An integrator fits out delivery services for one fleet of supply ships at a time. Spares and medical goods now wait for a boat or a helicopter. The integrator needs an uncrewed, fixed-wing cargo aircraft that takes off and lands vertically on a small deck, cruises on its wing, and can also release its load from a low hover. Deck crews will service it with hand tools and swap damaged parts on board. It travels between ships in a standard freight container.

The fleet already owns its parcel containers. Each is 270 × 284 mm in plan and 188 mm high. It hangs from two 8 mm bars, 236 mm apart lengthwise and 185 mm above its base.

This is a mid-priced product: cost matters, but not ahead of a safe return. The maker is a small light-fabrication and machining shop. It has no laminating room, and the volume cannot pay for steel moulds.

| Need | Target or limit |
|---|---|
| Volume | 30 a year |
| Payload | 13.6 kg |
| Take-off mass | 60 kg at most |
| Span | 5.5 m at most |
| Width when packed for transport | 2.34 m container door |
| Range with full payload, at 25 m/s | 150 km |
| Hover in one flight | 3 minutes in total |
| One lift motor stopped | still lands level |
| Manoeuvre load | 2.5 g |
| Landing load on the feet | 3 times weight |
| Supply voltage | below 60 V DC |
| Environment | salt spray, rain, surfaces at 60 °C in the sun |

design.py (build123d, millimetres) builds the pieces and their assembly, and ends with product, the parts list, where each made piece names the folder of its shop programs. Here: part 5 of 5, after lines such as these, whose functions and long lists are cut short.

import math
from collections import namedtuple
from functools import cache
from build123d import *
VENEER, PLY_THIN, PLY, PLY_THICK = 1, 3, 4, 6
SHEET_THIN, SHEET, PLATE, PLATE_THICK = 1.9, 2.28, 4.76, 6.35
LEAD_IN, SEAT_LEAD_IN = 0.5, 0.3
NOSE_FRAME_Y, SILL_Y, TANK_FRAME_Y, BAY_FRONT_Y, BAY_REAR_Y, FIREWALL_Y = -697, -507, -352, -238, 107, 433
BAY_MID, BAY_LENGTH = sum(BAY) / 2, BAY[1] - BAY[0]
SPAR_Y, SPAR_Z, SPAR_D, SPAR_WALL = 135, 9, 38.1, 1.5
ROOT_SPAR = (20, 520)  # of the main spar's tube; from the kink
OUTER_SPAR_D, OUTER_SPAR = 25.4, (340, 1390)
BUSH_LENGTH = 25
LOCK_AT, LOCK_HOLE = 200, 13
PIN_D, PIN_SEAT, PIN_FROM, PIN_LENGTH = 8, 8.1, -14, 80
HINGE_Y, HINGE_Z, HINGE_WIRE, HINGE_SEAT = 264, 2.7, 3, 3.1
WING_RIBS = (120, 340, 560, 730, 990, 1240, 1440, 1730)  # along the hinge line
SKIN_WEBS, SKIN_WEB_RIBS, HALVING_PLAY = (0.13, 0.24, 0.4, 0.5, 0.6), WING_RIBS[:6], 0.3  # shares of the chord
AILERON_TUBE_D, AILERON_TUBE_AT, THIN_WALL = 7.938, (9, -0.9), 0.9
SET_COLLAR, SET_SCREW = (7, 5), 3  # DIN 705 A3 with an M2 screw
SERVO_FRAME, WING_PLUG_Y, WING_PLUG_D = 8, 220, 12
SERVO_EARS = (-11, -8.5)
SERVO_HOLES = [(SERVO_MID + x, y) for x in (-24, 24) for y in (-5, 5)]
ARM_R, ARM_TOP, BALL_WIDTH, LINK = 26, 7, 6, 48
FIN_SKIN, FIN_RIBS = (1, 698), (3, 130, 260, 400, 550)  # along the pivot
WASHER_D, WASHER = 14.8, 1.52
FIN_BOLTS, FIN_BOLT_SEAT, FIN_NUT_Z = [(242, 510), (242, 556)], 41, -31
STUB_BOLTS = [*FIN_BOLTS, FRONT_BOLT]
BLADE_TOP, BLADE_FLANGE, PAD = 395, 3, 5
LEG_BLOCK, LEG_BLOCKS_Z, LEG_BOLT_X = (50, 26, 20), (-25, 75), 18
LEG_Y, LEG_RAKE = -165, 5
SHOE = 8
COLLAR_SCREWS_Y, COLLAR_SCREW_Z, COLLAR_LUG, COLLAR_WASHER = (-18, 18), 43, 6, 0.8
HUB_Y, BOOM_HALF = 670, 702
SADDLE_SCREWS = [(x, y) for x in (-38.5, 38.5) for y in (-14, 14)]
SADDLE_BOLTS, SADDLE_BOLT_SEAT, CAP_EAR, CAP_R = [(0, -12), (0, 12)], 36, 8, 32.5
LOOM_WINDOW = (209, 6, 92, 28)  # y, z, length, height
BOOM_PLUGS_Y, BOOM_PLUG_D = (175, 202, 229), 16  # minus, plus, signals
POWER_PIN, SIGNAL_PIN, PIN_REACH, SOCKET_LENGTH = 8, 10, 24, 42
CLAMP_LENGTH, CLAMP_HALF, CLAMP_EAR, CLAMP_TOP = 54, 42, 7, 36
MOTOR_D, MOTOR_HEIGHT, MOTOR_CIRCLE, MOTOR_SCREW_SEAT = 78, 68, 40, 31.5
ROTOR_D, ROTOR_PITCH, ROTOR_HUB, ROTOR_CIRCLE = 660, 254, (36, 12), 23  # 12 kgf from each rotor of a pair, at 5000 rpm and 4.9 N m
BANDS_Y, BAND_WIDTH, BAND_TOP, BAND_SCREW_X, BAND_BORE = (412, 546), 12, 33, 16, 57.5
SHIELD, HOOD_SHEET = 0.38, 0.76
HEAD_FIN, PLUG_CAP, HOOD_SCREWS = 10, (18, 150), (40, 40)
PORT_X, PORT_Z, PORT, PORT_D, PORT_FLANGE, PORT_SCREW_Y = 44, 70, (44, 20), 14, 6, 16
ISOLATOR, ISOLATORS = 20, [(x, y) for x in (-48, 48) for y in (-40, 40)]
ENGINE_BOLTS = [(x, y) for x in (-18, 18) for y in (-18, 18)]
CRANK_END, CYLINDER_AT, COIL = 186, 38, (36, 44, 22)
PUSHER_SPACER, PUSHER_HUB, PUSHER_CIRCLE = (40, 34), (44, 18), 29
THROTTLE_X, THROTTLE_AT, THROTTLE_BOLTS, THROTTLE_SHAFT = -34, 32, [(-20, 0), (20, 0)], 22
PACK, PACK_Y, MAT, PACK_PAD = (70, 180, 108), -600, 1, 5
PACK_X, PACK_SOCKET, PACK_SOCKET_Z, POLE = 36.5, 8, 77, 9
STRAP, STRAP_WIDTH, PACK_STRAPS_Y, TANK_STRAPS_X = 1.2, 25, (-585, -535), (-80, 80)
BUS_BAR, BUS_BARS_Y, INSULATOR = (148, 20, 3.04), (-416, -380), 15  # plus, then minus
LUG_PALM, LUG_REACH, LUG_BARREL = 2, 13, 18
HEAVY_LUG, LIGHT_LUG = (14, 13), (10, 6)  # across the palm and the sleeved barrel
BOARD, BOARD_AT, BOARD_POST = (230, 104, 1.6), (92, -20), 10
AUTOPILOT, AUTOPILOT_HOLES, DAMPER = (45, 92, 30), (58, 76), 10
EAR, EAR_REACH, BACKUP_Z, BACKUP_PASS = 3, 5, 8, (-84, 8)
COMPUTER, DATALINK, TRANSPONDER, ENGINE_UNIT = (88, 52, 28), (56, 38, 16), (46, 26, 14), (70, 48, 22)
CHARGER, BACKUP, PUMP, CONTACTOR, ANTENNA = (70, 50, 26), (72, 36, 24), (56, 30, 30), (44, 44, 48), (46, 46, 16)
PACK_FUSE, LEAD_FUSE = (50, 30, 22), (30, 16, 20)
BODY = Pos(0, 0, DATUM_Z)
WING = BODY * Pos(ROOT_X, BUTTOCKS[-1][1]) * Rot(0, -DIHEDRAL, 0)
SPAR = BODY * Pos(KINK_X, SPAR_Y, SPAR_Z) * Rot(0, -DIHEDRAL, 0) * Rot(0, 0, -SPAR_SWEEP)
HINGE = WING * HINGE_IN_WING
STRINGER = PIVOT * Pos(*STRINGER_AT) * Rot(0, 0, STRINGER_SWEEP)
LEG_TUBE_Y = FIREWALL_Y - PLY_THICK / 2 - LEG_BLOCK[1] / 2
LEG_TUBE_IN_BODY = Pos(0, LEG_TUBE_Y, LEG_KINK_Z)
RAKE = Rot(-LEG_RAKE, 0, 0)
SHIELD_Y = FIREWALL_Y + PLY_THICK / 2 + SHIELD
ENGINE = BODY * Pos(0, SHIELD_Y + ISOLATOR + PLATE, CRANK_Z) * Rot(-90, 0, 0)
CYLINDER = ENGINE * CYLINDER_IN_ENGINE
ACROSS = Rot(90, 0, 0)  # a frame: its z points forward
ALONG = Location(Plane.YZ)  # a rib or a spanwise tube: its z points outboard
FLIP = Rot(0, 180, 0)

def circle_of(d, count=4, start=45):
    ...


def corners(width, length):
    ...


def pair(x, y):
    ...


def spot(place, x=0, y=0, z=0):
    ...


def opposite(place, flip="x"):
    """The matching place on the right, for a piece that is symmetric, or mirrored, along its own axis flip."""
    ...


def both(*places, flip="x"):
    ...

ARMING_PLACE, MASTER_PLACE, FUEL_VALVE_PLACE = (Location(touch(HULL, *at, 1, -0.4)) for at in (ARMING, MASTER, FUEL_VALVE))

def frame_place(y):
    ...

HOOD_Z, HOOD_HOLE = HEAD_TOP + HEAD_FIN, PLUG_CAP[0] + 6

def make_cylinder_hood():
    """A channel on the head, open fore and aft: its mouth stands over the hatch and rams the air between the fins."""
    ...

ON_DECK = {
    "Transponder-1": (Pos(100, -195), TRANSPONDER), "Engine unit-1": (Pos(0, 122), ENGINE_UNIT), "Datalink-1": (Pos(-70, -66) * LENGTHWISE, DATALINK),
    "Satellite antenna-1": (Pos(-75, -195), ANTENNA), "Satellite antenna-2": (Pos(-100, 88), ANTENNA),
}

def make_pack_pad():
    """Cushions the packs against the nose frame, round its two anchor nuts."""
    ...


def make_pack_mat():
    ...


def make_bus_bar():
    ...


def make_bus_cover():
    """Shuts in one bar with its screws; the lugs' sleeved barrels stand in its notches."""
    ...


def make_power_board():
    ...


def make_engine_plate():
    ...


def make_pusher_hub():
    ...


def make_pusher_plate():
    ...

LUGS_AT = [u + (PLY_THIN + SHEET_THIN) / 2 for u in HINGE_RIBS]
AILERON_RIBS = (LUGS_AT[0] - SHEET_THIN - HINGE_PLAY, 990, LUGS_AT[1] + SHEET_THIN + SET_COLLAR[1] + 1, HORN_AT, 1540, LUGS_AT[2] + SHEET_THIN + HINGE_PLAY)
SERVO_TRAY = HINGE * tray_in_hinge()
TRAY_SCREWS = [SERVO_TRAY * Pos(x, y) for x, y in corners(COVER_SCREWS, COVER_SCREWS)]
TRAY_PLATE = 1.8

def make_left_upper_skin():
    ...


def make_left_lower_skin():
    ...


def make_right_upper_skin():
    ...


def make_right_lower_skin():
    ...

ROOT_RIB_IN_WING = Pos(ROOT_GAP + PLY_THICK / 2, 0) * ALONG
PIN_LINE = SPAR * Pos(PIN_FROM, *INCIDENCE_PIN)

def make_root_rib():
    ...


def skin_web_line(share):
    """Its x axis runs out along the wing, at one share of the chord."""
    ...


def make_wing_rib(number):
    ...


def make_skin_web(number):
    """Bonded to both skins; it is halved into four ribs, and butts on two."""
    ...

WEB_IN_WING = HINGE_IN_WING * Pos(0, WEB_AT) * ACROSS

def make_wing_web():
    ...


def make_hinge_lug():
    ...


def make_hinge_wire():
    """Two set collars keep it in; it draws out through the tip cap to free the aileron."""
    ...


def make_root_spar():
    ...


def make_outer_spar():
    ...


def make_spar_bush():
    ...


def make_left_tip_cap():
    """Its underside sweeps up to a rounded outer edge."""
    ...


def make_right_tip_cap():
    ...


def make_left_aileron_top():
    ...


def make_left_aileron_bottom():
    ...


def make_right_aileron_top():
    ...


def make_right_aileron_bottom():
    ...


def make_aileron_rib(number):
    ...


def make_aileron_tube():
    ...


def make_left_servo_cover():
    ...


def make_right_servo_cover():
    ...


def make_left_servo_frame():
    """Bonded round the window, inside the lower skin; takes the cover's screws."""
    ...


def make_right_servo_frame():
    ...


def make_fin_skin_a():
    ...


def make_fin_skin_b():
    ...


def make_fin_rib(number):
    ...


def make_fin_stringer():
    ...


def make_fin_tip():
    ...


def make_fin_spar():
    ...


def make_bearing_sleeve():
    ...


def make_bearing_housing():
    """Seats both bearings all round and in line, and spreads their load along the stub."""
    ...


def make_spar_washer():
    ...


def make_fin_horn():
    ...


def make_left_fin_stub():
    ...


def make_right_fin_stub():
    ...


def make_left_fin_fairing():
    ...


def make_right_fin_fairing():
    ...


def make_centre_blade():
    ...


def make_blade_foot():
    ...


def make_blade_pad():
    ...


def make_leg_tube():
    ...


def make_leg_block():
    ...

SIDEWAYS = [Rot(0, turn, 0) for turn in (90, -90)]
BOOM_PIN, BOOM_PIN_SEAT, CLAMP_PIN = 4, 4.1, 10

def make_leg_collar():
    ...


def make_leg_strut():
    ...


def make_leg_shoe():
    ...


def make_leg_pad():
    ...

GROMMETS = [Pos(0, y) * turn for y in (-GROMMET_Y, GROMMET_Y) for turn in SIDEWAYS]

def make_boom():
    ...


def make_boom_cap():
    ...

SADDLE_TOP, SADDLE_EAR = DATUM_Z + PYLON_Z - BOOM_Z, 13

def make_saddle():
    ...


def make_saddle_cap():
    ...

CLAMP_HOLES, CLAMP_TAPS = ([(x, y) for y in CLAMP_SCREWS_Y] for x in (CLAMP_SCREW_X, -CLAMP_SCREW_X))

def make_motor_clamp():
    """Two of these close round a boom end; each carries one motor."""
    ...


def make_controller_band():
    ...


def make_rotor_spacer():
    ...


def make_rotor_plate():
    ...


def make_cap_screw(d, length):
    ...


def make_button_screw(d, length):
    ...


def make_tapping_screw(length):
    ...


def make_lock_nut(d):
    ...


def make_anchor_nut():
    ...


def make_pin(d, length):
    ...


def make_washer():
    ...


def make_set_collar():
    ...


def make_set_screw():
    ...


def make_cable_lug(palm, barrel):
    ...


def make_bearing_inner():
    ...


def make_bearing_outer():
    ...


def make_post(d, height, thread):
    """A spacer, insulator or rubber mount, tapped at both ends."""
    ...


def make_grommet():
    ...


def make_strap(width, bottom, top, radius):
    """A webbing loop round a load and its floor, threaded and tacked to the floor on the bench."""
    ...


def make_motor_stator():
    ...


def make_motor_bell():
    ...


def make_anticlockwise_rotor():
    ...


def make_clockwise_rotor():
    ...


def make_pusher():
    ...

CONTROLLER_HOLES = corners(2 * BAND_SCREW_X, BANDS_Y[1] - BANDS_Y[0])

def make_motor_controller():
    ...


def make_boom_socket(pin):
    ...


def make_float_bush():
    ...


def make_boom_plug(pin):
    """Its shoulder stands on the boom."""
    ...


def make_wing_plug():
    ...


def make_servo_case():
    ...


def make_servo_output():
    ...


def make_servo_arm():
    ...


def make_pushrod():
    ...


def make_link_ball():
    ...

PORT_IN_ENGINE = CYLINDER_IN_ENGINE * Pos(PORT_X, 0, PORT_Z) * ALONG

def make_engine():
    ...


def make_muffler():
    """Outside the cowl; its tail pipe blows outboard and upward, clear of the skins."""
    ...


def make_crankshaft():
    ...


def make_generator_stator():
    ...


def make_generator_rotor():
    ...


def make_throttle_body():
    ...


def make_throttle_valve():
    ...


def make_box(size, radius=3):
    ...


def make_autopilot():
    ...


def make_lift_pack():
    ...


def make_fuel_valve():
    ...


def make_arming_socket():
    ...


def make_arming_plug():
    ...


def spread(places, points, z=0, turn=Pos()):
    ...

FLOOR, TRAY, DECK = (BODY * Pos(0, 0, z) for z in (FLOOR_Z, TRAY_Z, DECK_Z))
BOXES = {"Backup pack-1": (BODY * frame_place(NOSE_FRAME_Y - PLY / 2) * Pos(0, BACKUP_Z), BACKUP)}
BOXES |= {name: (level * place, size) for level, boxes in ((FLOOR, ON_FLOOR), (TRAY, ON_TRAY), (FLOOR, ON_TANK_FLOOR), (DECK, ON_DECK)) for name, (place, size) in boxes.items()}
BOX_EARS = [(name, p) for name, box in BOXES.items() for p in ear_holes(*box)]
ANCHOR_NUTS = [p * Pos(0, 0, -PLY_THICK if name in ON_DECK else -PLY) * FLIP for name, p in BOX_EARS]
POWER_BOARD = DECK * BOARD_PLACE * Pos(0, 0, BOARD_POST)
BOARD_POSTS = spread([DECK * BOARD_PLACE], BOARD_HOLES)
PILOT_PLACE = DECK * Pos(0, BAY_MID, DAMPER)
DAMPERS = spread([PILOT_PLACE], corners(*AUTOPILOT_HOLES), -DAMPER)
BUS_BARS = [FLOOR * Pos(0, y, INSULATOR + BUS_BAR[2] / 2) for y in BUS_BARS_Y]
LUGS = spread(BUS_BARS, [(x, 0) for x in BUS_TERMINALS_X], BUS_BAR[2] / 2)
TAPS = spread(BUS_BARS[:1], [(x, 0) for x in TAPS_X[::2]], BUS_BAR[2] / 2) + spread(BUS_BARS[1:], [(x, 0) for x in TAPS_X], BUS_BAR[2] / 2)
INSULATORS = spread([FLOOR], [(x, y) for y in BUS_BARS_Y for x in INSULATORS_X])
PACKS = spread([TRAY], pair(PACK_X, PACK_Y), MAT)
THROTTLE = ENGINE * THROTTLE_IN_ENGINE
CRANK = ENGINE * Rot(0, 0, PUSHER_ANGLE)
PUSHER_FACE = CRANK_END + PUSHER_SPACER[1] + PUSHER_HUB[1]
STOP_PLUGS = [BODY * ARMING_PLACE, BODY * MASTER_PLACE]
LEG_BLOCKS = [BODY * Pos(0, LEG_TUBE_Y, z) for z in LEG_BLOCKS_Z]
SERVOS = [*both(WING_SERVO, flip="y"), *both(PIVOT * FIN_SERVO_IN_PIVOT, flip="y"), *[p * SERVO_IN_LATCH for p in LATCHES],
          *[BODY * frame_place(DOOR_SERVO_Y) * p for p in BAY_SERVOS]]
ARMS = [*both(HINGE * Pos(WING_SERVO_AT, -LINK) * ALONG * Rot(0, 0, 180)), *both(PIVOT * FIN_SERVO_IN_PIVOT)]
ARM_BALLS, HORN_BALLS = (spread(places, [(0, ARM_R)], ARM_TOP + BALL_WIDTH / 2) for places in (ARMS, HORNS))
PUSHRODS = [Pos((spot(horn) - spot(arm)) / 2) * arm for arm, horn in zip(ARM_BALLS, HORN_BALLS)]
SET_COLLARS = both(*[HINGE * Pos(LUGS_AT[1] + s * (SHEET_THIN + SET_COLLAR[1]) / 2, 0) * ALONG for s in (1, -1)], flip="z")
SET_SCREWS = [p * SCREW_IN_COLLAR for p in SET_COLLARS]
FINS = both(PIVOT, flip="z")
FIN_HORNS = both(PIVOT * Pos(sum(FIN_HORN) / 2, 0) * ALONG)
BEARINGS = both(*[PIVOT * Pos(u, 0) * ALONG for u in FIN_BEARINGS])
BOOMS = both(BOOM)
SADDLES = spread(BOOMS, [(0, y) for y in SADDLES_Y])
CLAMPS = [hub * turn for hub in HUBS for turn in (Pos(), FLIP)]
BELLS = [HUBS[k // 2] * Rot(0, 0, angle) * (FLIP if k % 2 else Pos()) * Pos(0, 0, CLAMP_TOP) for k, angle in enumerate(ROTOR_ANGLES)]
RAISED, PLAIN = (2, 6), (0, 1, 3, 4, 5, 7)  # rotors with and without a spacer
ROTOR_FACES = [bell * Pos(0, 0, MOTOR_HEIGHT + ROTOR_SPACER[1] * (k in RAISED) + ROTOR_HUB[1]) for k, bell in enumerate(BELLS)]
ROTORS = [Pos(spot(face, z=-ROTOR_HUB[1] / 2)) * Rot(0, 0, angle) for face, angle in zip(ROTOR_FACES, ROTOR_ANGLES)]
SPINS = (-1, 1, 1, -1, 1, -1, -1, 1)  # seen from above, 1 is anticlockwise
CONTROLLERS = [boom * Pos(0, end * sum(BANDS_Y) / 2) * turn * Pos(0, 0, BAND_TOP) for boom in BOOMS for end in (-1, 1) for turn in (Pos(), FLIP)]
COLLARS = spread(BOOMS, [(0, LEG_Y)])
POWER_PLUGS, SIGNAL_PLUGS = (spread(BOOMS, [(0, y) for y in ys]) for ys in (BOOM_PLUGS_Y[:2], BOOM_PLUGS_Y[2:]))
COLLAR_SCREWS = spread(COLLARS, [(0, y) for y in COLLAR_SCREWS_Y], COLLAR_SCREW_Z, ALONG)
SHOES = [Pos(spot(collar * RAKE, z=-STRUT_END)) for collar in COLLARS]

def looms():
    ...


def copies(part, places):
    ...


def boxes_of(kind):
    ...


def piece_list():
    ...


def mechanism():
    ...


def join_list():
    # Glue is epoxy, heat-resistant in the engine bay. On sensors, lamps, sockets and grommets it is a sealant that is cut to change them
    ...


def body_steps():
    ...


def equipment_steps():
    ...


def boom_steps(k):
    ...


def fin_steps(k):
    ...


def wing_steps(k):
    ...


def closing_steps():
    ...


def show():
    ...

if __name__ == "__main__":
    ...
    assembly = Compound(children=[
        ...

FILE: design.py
        BODY * frame_place(NOSE_FRAME_Y + (PLY + PACK_PAD) / 2) * make_pack_pad(),  # Pack pad-1
        *copies(make_pack_mat(), [p * Pos(0, 0, -MAT / 2) for p in PACKS]),  # Pack mat
        *copies(make_lift_pack(), PACKS),  # Lift pack
        *copies(make_strap(2 * PACK_X + PACK[0], -PLY - MAT, PACK[2], 4), spread([TRAY], [(0, y) for y in PACK_STRAPS_Y], MAT)),  # Pack strap
        *copies(make_bus_bar(), BUS_BARS),  # Bus bar
        *copies(make_post(14, INSULATOR, 4), INSULATORS),  # Insulator
        *copies(make_button_screw(4, 10), [p * Pos(0, 0, -PLY) * FLIP for p in INSULATORS]),  # Insulator screw
        *copies(make_button_screw(4, 8), [p * Pos(0, 0, INSULATOR + BUS_BAR[2]) for p in INSULATORS]),  # Bus bar screw
        *copies(make_cable_lug(*HEAVY_LUG), LUGS),  # Cable lug
        *copies(make_cable_lug(*LIGHT_LUG), TAPS),  # Tap lug
        *copies(make_bus_cover(), boxes_of("Bus cover")),  # Bus cover
        *copies(make_button_screw(5, 12), [p * Pos(0, 0, LUG_PALM) for p in LUGS + TAPS]),  # Terminal screw
        *copies(make_lock_nut(5), [p * Pos(0, 0, -BUS_BAR[2]) * FLIP for p in LUGS + TAPS]),  # Terminal nut
        *copies(make_arming_socket(), STOP_PLUGS),  # Arming socket
        *copies(make_arming_plug(), STOP_PLUGS),  # Arming plug
        BODY * FUEL_VALVE_PLACE * make_fuel_valve(),  # Fuel valve-1
        POWER_BOARD * make_power_board(),  # Power board-1
        *copies(make_post(6, BOARD_POST, 3), BOARD_POSTS),  # Board post
        *copies(make_button_screw(3, 5), [p * Pos(0, 0, BOARD_POST + BOARD[2]) for p in BOARD_POSTS]),  # Board screw
        PILOT_PLACE * make_autopilot(),  # Autopilot-1
        *copies(make_post(8, DAMPER, 3), DAMPERS),  # Damper
        *copies(make_button_screw(3, 6), [p * Pos(0, 0, DAMPER + 2) for p in DAMPERS]),  # Autopilot screw
        *copies(make_button_screw(3, 10), [p * Pos(0, 0, -PLY_THICK) * FLIP for p in BOARD_POSTS + DAMPERS]),  # Post screw
        *copies(make_box(PACK_FUSE), boxes_of("Pack fuse")),  # Pack fuse
        *copies(make_box(LEAD_FUSE), boxes_of("Lead fuse")),  # Lead fuse
        *copies(make_box(CONTACTOR, 20), boxes_of("Contactor")),  # Contactor
        BOXES["Fuel pump-1"][0] * make_box(PUMP, 10),  # Fuel pump-1
        BOXES["Charger-1"][0] * make_box(CHARGER),  # Charger-1
        BOXES["Computer-1"][0] * make_box(COMPUTER),  # Computer-1
        BOXES["Datalink-1"][0] * make_box(DATALINK),  # Datalink-1
        BOXES["Transponder-1"][0] * make_box(TRANSPONDER),  # Transponder-1
        BOXES["Engine unit-1"][0] * make_box(ENGINE_UNIT),  # Engine unit-1
        BOXES["Backup pack-1"][0] * make_box(BACKUP),  # Backup pack-1
        *copies(make_box(ANTENNA, 20), boxes_of("Satellite antenna")),  # Satellite antenna
        *copies(make_button_screw(3, 10), [p * Pos(0, 0, EAR) for name, p in BOX_EARS if name not in ON_DECK]),  # Box screw
        *copies(make_button_screw(3, 12), [p * Pos(0, 0, EAR) for name, p in BOX_EARS if name in ON_DECK]),  # Deck screw
        *copies(make_anchor_nut(), ANCHOR_NUTS),  # Anchor nut
        ENGINE * make_engine(),  # Engine-1
        ENGINE * make_muffler(),  # Muffler-1
        *copies(make_cap_screw(5, 16), spread([ENGINE * PORT_IN_ENGINE], pair(PORT_SCREW_Y, 0), PORT_FLANGE)),  # Muffler screw
        CYLINDER * Pos(0, 0, HOOD_Z) * make_cylinder_hood(),  # Cylinder hood-1
        *copies(make_button_screw(4, 8), spread([CYLINDER], corners(*HOOD_SCREWS), HOOD_Z + HOOD_SHEET)),  # Hood screw
        ENGINE * make_generator_stator(),  # Generator stator-1
        CRANK * make_generator_rotor(),  # Generator rotor-1
        CRANK * make_crankshaft(),  # Crankshaft-1
        THROTTLE * make_throttle_body(),  # Throttle body-1
        THROTTLE * make_throttle_valve(),  # Throttle valve-1
        *copies(make_cap_screw(4, 12), spread([THROTTLE], THROTTLE_BOLTS, 5)),  # Throttle screw
        ENGINE * Pos(0, 0, -PLATE / 2) * make_engine_plate(),  # Engine plate-1
        *copies(make_cap_screw(5, 16), spread([ENGINE], ENGINE_BOLTS, -PLATE, FLIP)),  # Engine bolt
        *copies(make_post(ISOLATOR, ISOLATOR, 6), spread([ENGINE], ISOLATORS, -PLATE - ISOLATOR)),  # Engine isolator
        *copies(make_button_screw(6, 12), spread([ENGINE], ISOLATORS) + spread([ENGINE], ISOLATORS, -PLATE - ISOLATOR - SHIELD - PLY_THICK, FLIP)),  # Isolator screw
        CRANK * Pos(0, 0, CRANK_END) * make_pusher_hub(),  # Pusher hub-1
        CRANK * Pos(0, 0, PUSHER_FACE - PUSHER_HUB[1] / 2) * FLIP * make_pusher(),  # Pusher-1
        CRANK * Pos(0, 0, PUSHER_FACE + SHEET / 2) * make_pusher_plate(),  # Pusher plate-1
        *copies(make_cap_screw(5, 65), spread([CRANK], circle_of(PUSHER_CIRCLE), PUSHER_FACE + SHEET)),  # Pusher bolt
        WING * make_left_upper_skin(),  # Left upper skin-1
        WING * make_left_lower_skin(),  # Left lower skin-1
        WING * make_left_tip_cap(),  # Left tip cap-1
        opposite(WING) * make_right_upper_skin(),  # Right upper skin-1
        opposite(WING) * make_right_lower_skin(),  # Right lower skin-1
        opposite(WING) * make_right_tip_cap(),  # Right tip cap-1
        *copies(make_root_rib(), both(WING * ROOT_RIB_IN_WING, flip="z")),  # Root rib
        *copies(make_wing_rib(0), both(HINGE * Pos(WING_RIBS[0], 0) * ALONG, flip="z")),  # Wing rib A
        *copies(make_wing_rib(1), both(HINGE * Pos(WING_RIBS[1], 0) * ALONG, flip="z")),  # Wing rib B
        *copies(make_wing_rib(2), both(HINGE * Pos(WING_RIBS[2], 0) * ALONG, flip="z")),  # Wing rib C
        *copies(make_wing_rib(3), both(HINGE * Pos(WING_RIBS[3], 0) * ALONG, flip="z")),  # Wing rib D
        *copies(make_wing_rib(4), both(HINGE * Pos(WING_RIBS[4], 0) * ALONG, flip="z")),  # Wing rib E
        *copies(make_wing_rib(5), both(HINGE * Pos(WING_RIBS[5], 0) * ALONG, flip="z")),  # Wing rib F
        *copies(make_wing_rib(6), both(HINGE * Pos(WING_RIBS[6], 0) * ALONG, flip="z")),  # Wing rib G
        *copies(make_wing_rib(7), both(HINGE * Pos(WING_RIBS[7], 0) * ALONG, flip="z")),  # Wing rib H
        *copies(make_wing_web(), both(WING * WEB_IN_WING, flip="z")),  # Wing web
        *copies(make_skin_web(0), both(WING * skin_web_line(SKIN_WEBS[0]) * ACROSS, flip="z")),  # Skin web A
        *copies(make_skin_web(1), both(WING * skin_web_line(SKIN_WEBS[1]) * ACROSS, flip="z")),  # Skin web B
        *copies(make_skin_web(2), both(WING * skin_web_line(SKIN_WEBS[2]) * ACROSS, flip="z")),  # Skin web C
        *copies(make_skin_web(3), both(WING * skin_web_line(SKIN_WEBS[3]) * ACROSS, flip="z")),  # Skin web D
        *copies(make_skin_web(4), both(WING * skin_web_line(SKIN_WEBS[4]) * ACROSS, flip="z")),  # Skin web E
        *copies(make_root_spar(), both(SPAR * ALONG)),  # Root spar
        *copies(make_outer_spar(), both(SPAR * ALONG)),  # Outer spar
        *copies(make_spar_bush(), both(*[SPAR * Pos(u, 0) * ALONG for u in (OUTER_SPAR[0], ROOT_SPAR[1] - BUSH_LENGTH)])),  # Spar bush
        *copies(make_button_screw(4, 6), both(SPAR * Pos(LOCK_AT, 0, -SPAR_D / 2) * FLIP)),  # Wing lock screw
        *copies(make_pin(PIN_D, PIN_LENGTH), both(PIN_LINE * ALONG)),  # Incidence pin
        *copies(make_wing_plug(), both(WING * ROOT_RIB_IN_WING * Pos(WING_PLUG_Y, LOOM_WINDOW[1]))),  # Wing plug
        *copies(make_hinge_lug(), both(*[HINGE * Pos(u, 0) * ALONG for u in LUGS_AT], flip="z")),  # Hinge lug
        *copies(make_hinge_wire(), both(HINGE * ALONG)),  # Hinge wire
        *copies(make_set_collar(), SET_COLLARS),  # Set collar
        *copies(make_set_screw(), [p * Pos(0, 0, HINGE_WIRE / 2 + SET_SCREW) for p in SET_SCREWS]),  # Set screw
        HINGE * make_left_aileron_top(),  # Left aileron top-1
        HINGE * make_left_aileron_bottom(),  # Left aileron bottom-1
        opposite(HINGE) * make_right_aileron_top(),  # Right aileron top-1
        opposite(HINGE) * make_right_aileron_bottom(),  # Right aileron bottom-1
        *copies(make_aileron_rib(0), both(HINGE * Pos(AILERON_RIBS[0], 0) * ALONG, flip="z")),  # Aileron rib A
        *copies(make_aileron_rib(1), both(HINGE * Pos(AILERON_RIBS[1], 0) * ALONG, flip="z")),  # Aileron rib B
        *copies(make_aileron_rib(2), both(HINGE * Pos(AILERON_RIBS[2], 0) * ALONG, flip="z")),  # Aileron rib C
        *copies(make_aileron_rib(3), both(HINGE * Pos(AILERON_RIBS[3], 0) * ALONG, flip="z")),  # Aileron rib D
        *copies(make_aileron_rib(4), both(HINGE * Pos(AILERON_RIBS[4], 0) * ALONG, flip="z")),  # Aileron rib E
        *copies(make_aileron_rib(5), both(HINGE * Pos(AILERON_RIBS[5], 0) * ALONG, flip="z")),  # Aileron rib F
        *copies(make_aileron_tube(), both(HINGE * Pos(0, *AILERON_TUBE_AT) * ALONG)),  # Aileron tube
        SERVO_TRAY * make_left_servo_cover(),  # Left servo cover-1
        opposite(SERVO_TRAY) * make_right_servo_cover(),  # Right servo cover-1
        SERVO_TRAY * make_left_servo_frame(),  # Left servo frame-1
        opposite(SERVO_TRAY) * make_right_servo_frame(),  # Right servo frame-1
        *copies(make_tapping_screw(9.5), both(*[p * Pos(0, 0, -TRAY_PLATE) * FLIP for p in TRAY_SCREWS])),  # Tray screw
        *copies(make_servo_case(), SERVOS),  # Servo case
        *copies(make_servo_output(), ARMS + SERVOS[4:]),  # Servo output
        *copies(make_tapping_screw(9.5), spread(SERVOS[:4], SERVO_HOLES, SERVO_EARS[1])),  # Servo screw
        *copies(make_cap_screw(3, 12), spread(SERVOS[6:], SERVO_HOLES, SERVO_EARS[0], FLIP)),  # Door servo screw
        *copies(make_cap_screw(3, 8), spread(SERVOS[4:6], SERVO_HOLES, SERVO_EARS[0], FLIP)),  # Latch servo screw
        *copies(make_servo_arm(), ARMS),  # Servo arm
        *copies(make_button_screw(3, 6), [p * Pos(0, 0, ARM_TOP) for p in ARMS]),  # Arm screw
        *copies(make_pushrod(), PUSHRODS),  # Pushrod
        *copies(make_link_ball(), ARM_BALLS + HORN_BALLS),  # Link ball
        *copies(make_button_screw(3, 10), [p * Pos(0, 0, BALL_WIDTH / 2) for p in ARM_BALLS]),  # Arm ball screw
        *copies(make_button_screw(3, 12), [p * Pos(0, 0, BALL_WIDTH / 2) for p in HORN_BALLS]),  # Horn ball screw
        *copies(make_lock_nut(3), [p * Pos(0, 0, -BALL_WIDTH / 2 - SHEET_THIN) * FLIP for p in HORN_BALLS[:2]]),  # Horn nut
        BODY * make_left_fin_stub(),  # Left fin stub-1
        BODY * make_right_fin_stub(),  # Right fin stub-1
        BODY * make_left_fin_fairing(),  # Left fin fairing-1
        BODY * make_right_fin_fairing(),  # Right fin fairing-1
        *copies(make_cap_screw(5, 80), both(*spread([BODY], STUB_BOLTS, FIN_BOLT_SEAT))),  # Fin bolt
        *copies(make_lock_nut(5), both(*spread([BODY], STUB_BOLTS, FIN_NUT_Z, FLIP))),  # Fin nut
        *copies(make_fin_skin_a(), FINS),  # Fin skin A
        *copies(make_fin_skin_b(), FINS),  # Fin skin B
        *copies(make_fin_tip(), FINS),  # Fin tip
        *copies(make_fin_rib(0), spread(FINS, [(FIN_RIBS[0], 0)], 0, ALONG)),  # Fin rib A
        *copies(make_fin_rib(1), spread(FINS, [(FIN_RIBS[1], 0)], 0, ALONG)),  # Fin rib B
        *copies(make_fin_rib(2), spread(FINS, [(FIN_RIBS[2], 0)], 0, ALONG)),  # Fin rib C
        *copies(make_fin_rib(3), spread(FINS, [(FIN_RIBS[3], 0)], 0, ALONG)),  # Fin rib D
        *copies(make_fin_rib(4), spread(FINS, [(FIN_RIBS[4], 0)], 0, ALONG)),  # Fin rib E
        *copies(make_fin_spar(), [p * ALONG for p in FINS]),  # Fin spar

        *copies(make_fin_stringer(), both(STRINGER * ALONG)),  # Fin stringer
        *copies(make_fin_horn(), FIN_HORNS),  # Fin horn
        *copies(make_bearing_inner(), BEARINGS),  # Bearing inner
        *copies(make_bearing_outer(), BEARINGS),  # Bearing outer
        *copies(make_bearing_housing(), [p * ALONG for p in FINS]),  # Bearing housing
        *copies(make_bearing_sleeve(), BEARINGS[1::2]),  # Bearing sleeve
        *copies(make_spar_washer(), [p * Pos(0, 0, -WASHER / 2) for p in BEARINGS[1::2]]),  # Spar washer
        *copies(make_button_screw(5, 12), [p * Pos(0, 0, -WASHER) * FLIP for p in BEARINGS[1::2]]),  # Spar screw
        BODY * make_centre_blade(),  # Centre blade-1
        BODY * make_blade_foot(),  # Blade foot-1
        Pos(0, 0, PAD / 2) * make_blade_pad(),  # Blade pad-1
        BODY * LEG_TUBE_IN_BODY * make_leg_tube(),  # Leg tube-1
        *copies(make_leg_block(), LEG_BLOCKS),  # Leg block
        *copies(make_cap_screw(5, 40), spread(LEG_BLOCKS, pair(LEG_BOLT_X, -LEG_BLOCK[1] / 2), 0, ACROSS)),  # Leg bolt
        *copies(make_lock_nut(5), spread(LEG_BLOCKS, pair(LEG_BOLT_X, SHIELD_Y - LEG_TUBE_Y), 0, ACROSS * FLIP)),  # Leg nut
        *copies(make_leg_collar(), COLLARS),  # Leg collar
        *copies(make_washer(), [p * turn * Pos(0, 0, COLLAR_LUG) for turn in (Pos(), FLIP) for p in COLLAR_SCREWS]),  # Collar washer
        *copies(make_cap_screw(4, 20), [p * Pos(0, 0, COLLAR_LUG + COLLAR_WASHER) for p in COLLAR_SCREWS]),  # Collar screw
        *copies(make_lock_nut(4), [p * Pos(0, 0, -COLLAR_LUG - COLLAR_WASHER) * FLIP for p in COLLAR_SCREWS]),  # Collar nut
        *copies(make_leg_strut(), [p * RAKE for p in COLLARS]),  # Leg strut
        *copies(make_leg_shoe(), SHOES),  # Leg shoe
        *copies(make_leg_pad(), [p * Pos(0, -SHOE * math.tan(math.radians(LEG_RAKE)), -SHOE - PAD / 2) for p in SHOES]),  # Leg pad
        *copies(make_boom(), BOOMS),  # Boom
        *copies(make_boom_cap(), [boom * Rot(0, 0, turn) * frame_place(-BOOM_HALF) for boom in BOOMS for turn in (0, 180)]),  # Boom cap
        *copies(make_grommet(), [boom * p for boom in BOOMS for p in GROMMETS]),  # Grommet
        *copies(make_boom_plug(POWER_PIN), POWER_PLUGS),  # Boom plug
        *copies(make_boom_plug(SIGNAL_PIN), SIGNAL_PLUGS),  # Signal plug
        *copies(make_boom_socket(POWER_PIN), [p * Pos(0, 0, SADDLE_TOP) for p in POWER_PLUGS]),  # Boom socket
        *copies(make_boom_socket(SIGNAL_PIN), [p * Pos(0, 0, SADDLE_TOP) for p in SIGNAL_PLUGS]),  # Signal socket
        *copies(make_float_bush(), spread(BOOMS, [(0, y) for y in BOOM_PLUGS_Y], SADDLE_TOP)),  # Float bush
        *copies(make_saddle(), SADDLES),  # Saddle
        *copies(make_saddle_cap(), [p * FLIP for p in SADDLES]),  # Saddle cap
        *copies(make_cap_screw(6, 25), spread(SADDLES, SADDLE_BOLTS, SADDLE_BOLT_SEAT, FLIP)),  # Saddle bolt
        *copies(make_cap_screw(6, 20), spread(SADDLES, SADDLE_SCREWS, -CAP_EAR, FLIP)),  # Saddle screw
        *copies(make_pin(BOOM_PIN, 6), [p * Pos(0, 0, -CAP_R) for p in SADDLES]),  # Boom pin
        *copies(make_motor_clamp(), CLAMPS),  # Motor clamp
        *copies(make_pin(BOOM_PIN, CLAMP_PIN), spread([*CLAMPS, *(p * turn for p in COLLARS for turn in SIDEWAYS)], [(0, 0)], CLAMP_TOP - CLAMP_PIN - LEAD_IN)),  # Clamp pin
        *copies(make_cap_screw(4, 14), spread(CLAMPS, CLAMP_HOLES, CLAMP_EAR)),  # Clamp screw
        *copies(make_cap_screw(4, 12), spread(CLAMPS, circle_of(MOTOR_CIRCLE), MOTOR_SCREW_SEAT, FLIP)),  # Motor screw
        *copies(make_motor_stator(), [p * Pos(0, 0, CLAMP_TOP) for p in CLAMPS]),  # Motor stator
        *copies(make_motor_bell(), BELLS),  # Motor bell
        *copies(make_clockwise_rotor(), [p for p, spin in zip(ROTORS, SPINS) if spin < 0]),  # Clockwise rotor
        *copies(make_anticlockwise_rotor(), [p for p, spin in zip(ROTORS, SPINS) if spin > 0]),  # Anticlockwise rotor
        *copies(make_rotor_spacer(), [BELLS[k] * Pos(0, 0, MOTOR_HEIGHT) for k in RAISED]),  # Rotor spacer
        *copies(make_rotor_plate(), [p * Pos(0, 0, SHEET / 2) for p in ROTOR_FACES]),  # Rotor plate
        *copies(make_button_screw(4, 20), spread([ROTOR_FACES[k] for k in PLAIN], circle_of(ROTOR_CIRCLE), SHEET)),  # Rotor screw
        *copies(make_button_screw(4, 40), spread([ROTOR_FACES[k] for k in RAISED], circle_of(ROTOR_CIRCLE), SHEET)),  # Long rotor screw
        *copies(make_controller_band(), spread(BOOMS, [(0, end * y) for end in (-1, 1) for y in BANDS_Y])),  # Controller band
        *copies(make_motor_controller(), CONTROLLERS),  # Motor controller
        *copies(make_button_screw(3, 8), spread(CONTROLLERS, CONTROLLER_HOLES, 2)),  # Controller screw
    ])

    product = {
        "name": "Hybrid VTOL cargo aircraft",
        "yearly": 30,
        "pieces": piece_list(),
        **mechanism(),
        "joins": join_list(),
        # Lift rail, 44.4 V, 270 A in the hover and 530 A peak: each pack through its own 175 A fuse and contactor to the covered bus bars, and on to
        #   two single-pole connectors at each boom, all in 25 mm2; 6 mm2 and a signal lead of its own to each 80 A controller; three phases to each motor.
        # Charging and starting, 50 V 12 A: generator, charger, 15 A fuse, bus bars. The charger cranks the engine on a CAN command.
        # Board: fed from both packs, each through a 15 A fuse and a diode. It precharges the bars through 10 ohms and a fourth 15 A fuse.
        # Stop: the arming plug carries the current of both contactors' coils and enables the engine rail; without it rotors, starter, ignition and pump
        #   are dead, and door and hooks still work. The master plug cuts all three feeds of the board. Once armed, each contactor holds itself in.
        # Surface rails, four of 12.6 V 5 A: one for each aileron and fin servo, with its own converter, fuse and signal wire.
        # Flight rail, 12.6 V 5 A: contactors' coils, datalink, pitot. The backup pack is charged from it, and stands behind it and the surface rails.
        # Engine rail, 12 V 5 A: engine unit with coil, injector, throttle and pump.
        # Service rail, 12 V 5 A: the servos of hooks, door and latch, computer with the camera, transponder, the charger's logic, strobes; each plug is fused.
        # Avionics, two of 5 V, from the flight and the service rail: autopilot with both satellite receivers. Two CAN buses of 250 kbit/s stay in the body.
        "cables": looms(),
        "order": [*body_steps(), *equipment_steps(), *[step for steps in (boom_steps, fin_steps, wing_steps) for k in range(2) for step in steps(k)], *closing_steps()],
        "show": show(),
        "tools": [{"on": "Cargo box-1", "at": list(spot(BODY, 0, BAY_MID)), "payload_kg": 13.6}],  # at 60 kg, with 3.6 kg of fuel; 10 kg with the full 7
        "balances": True,
        "spec": {
            "grams": 38000,
            "size": [5000, None, None],
            "volts": 44.4,
            "hot": {"Engine-1": 160, "Muffler-1": 250, "Generator stator-1": 100, "Generator rotor-1": 70},
        },
    }
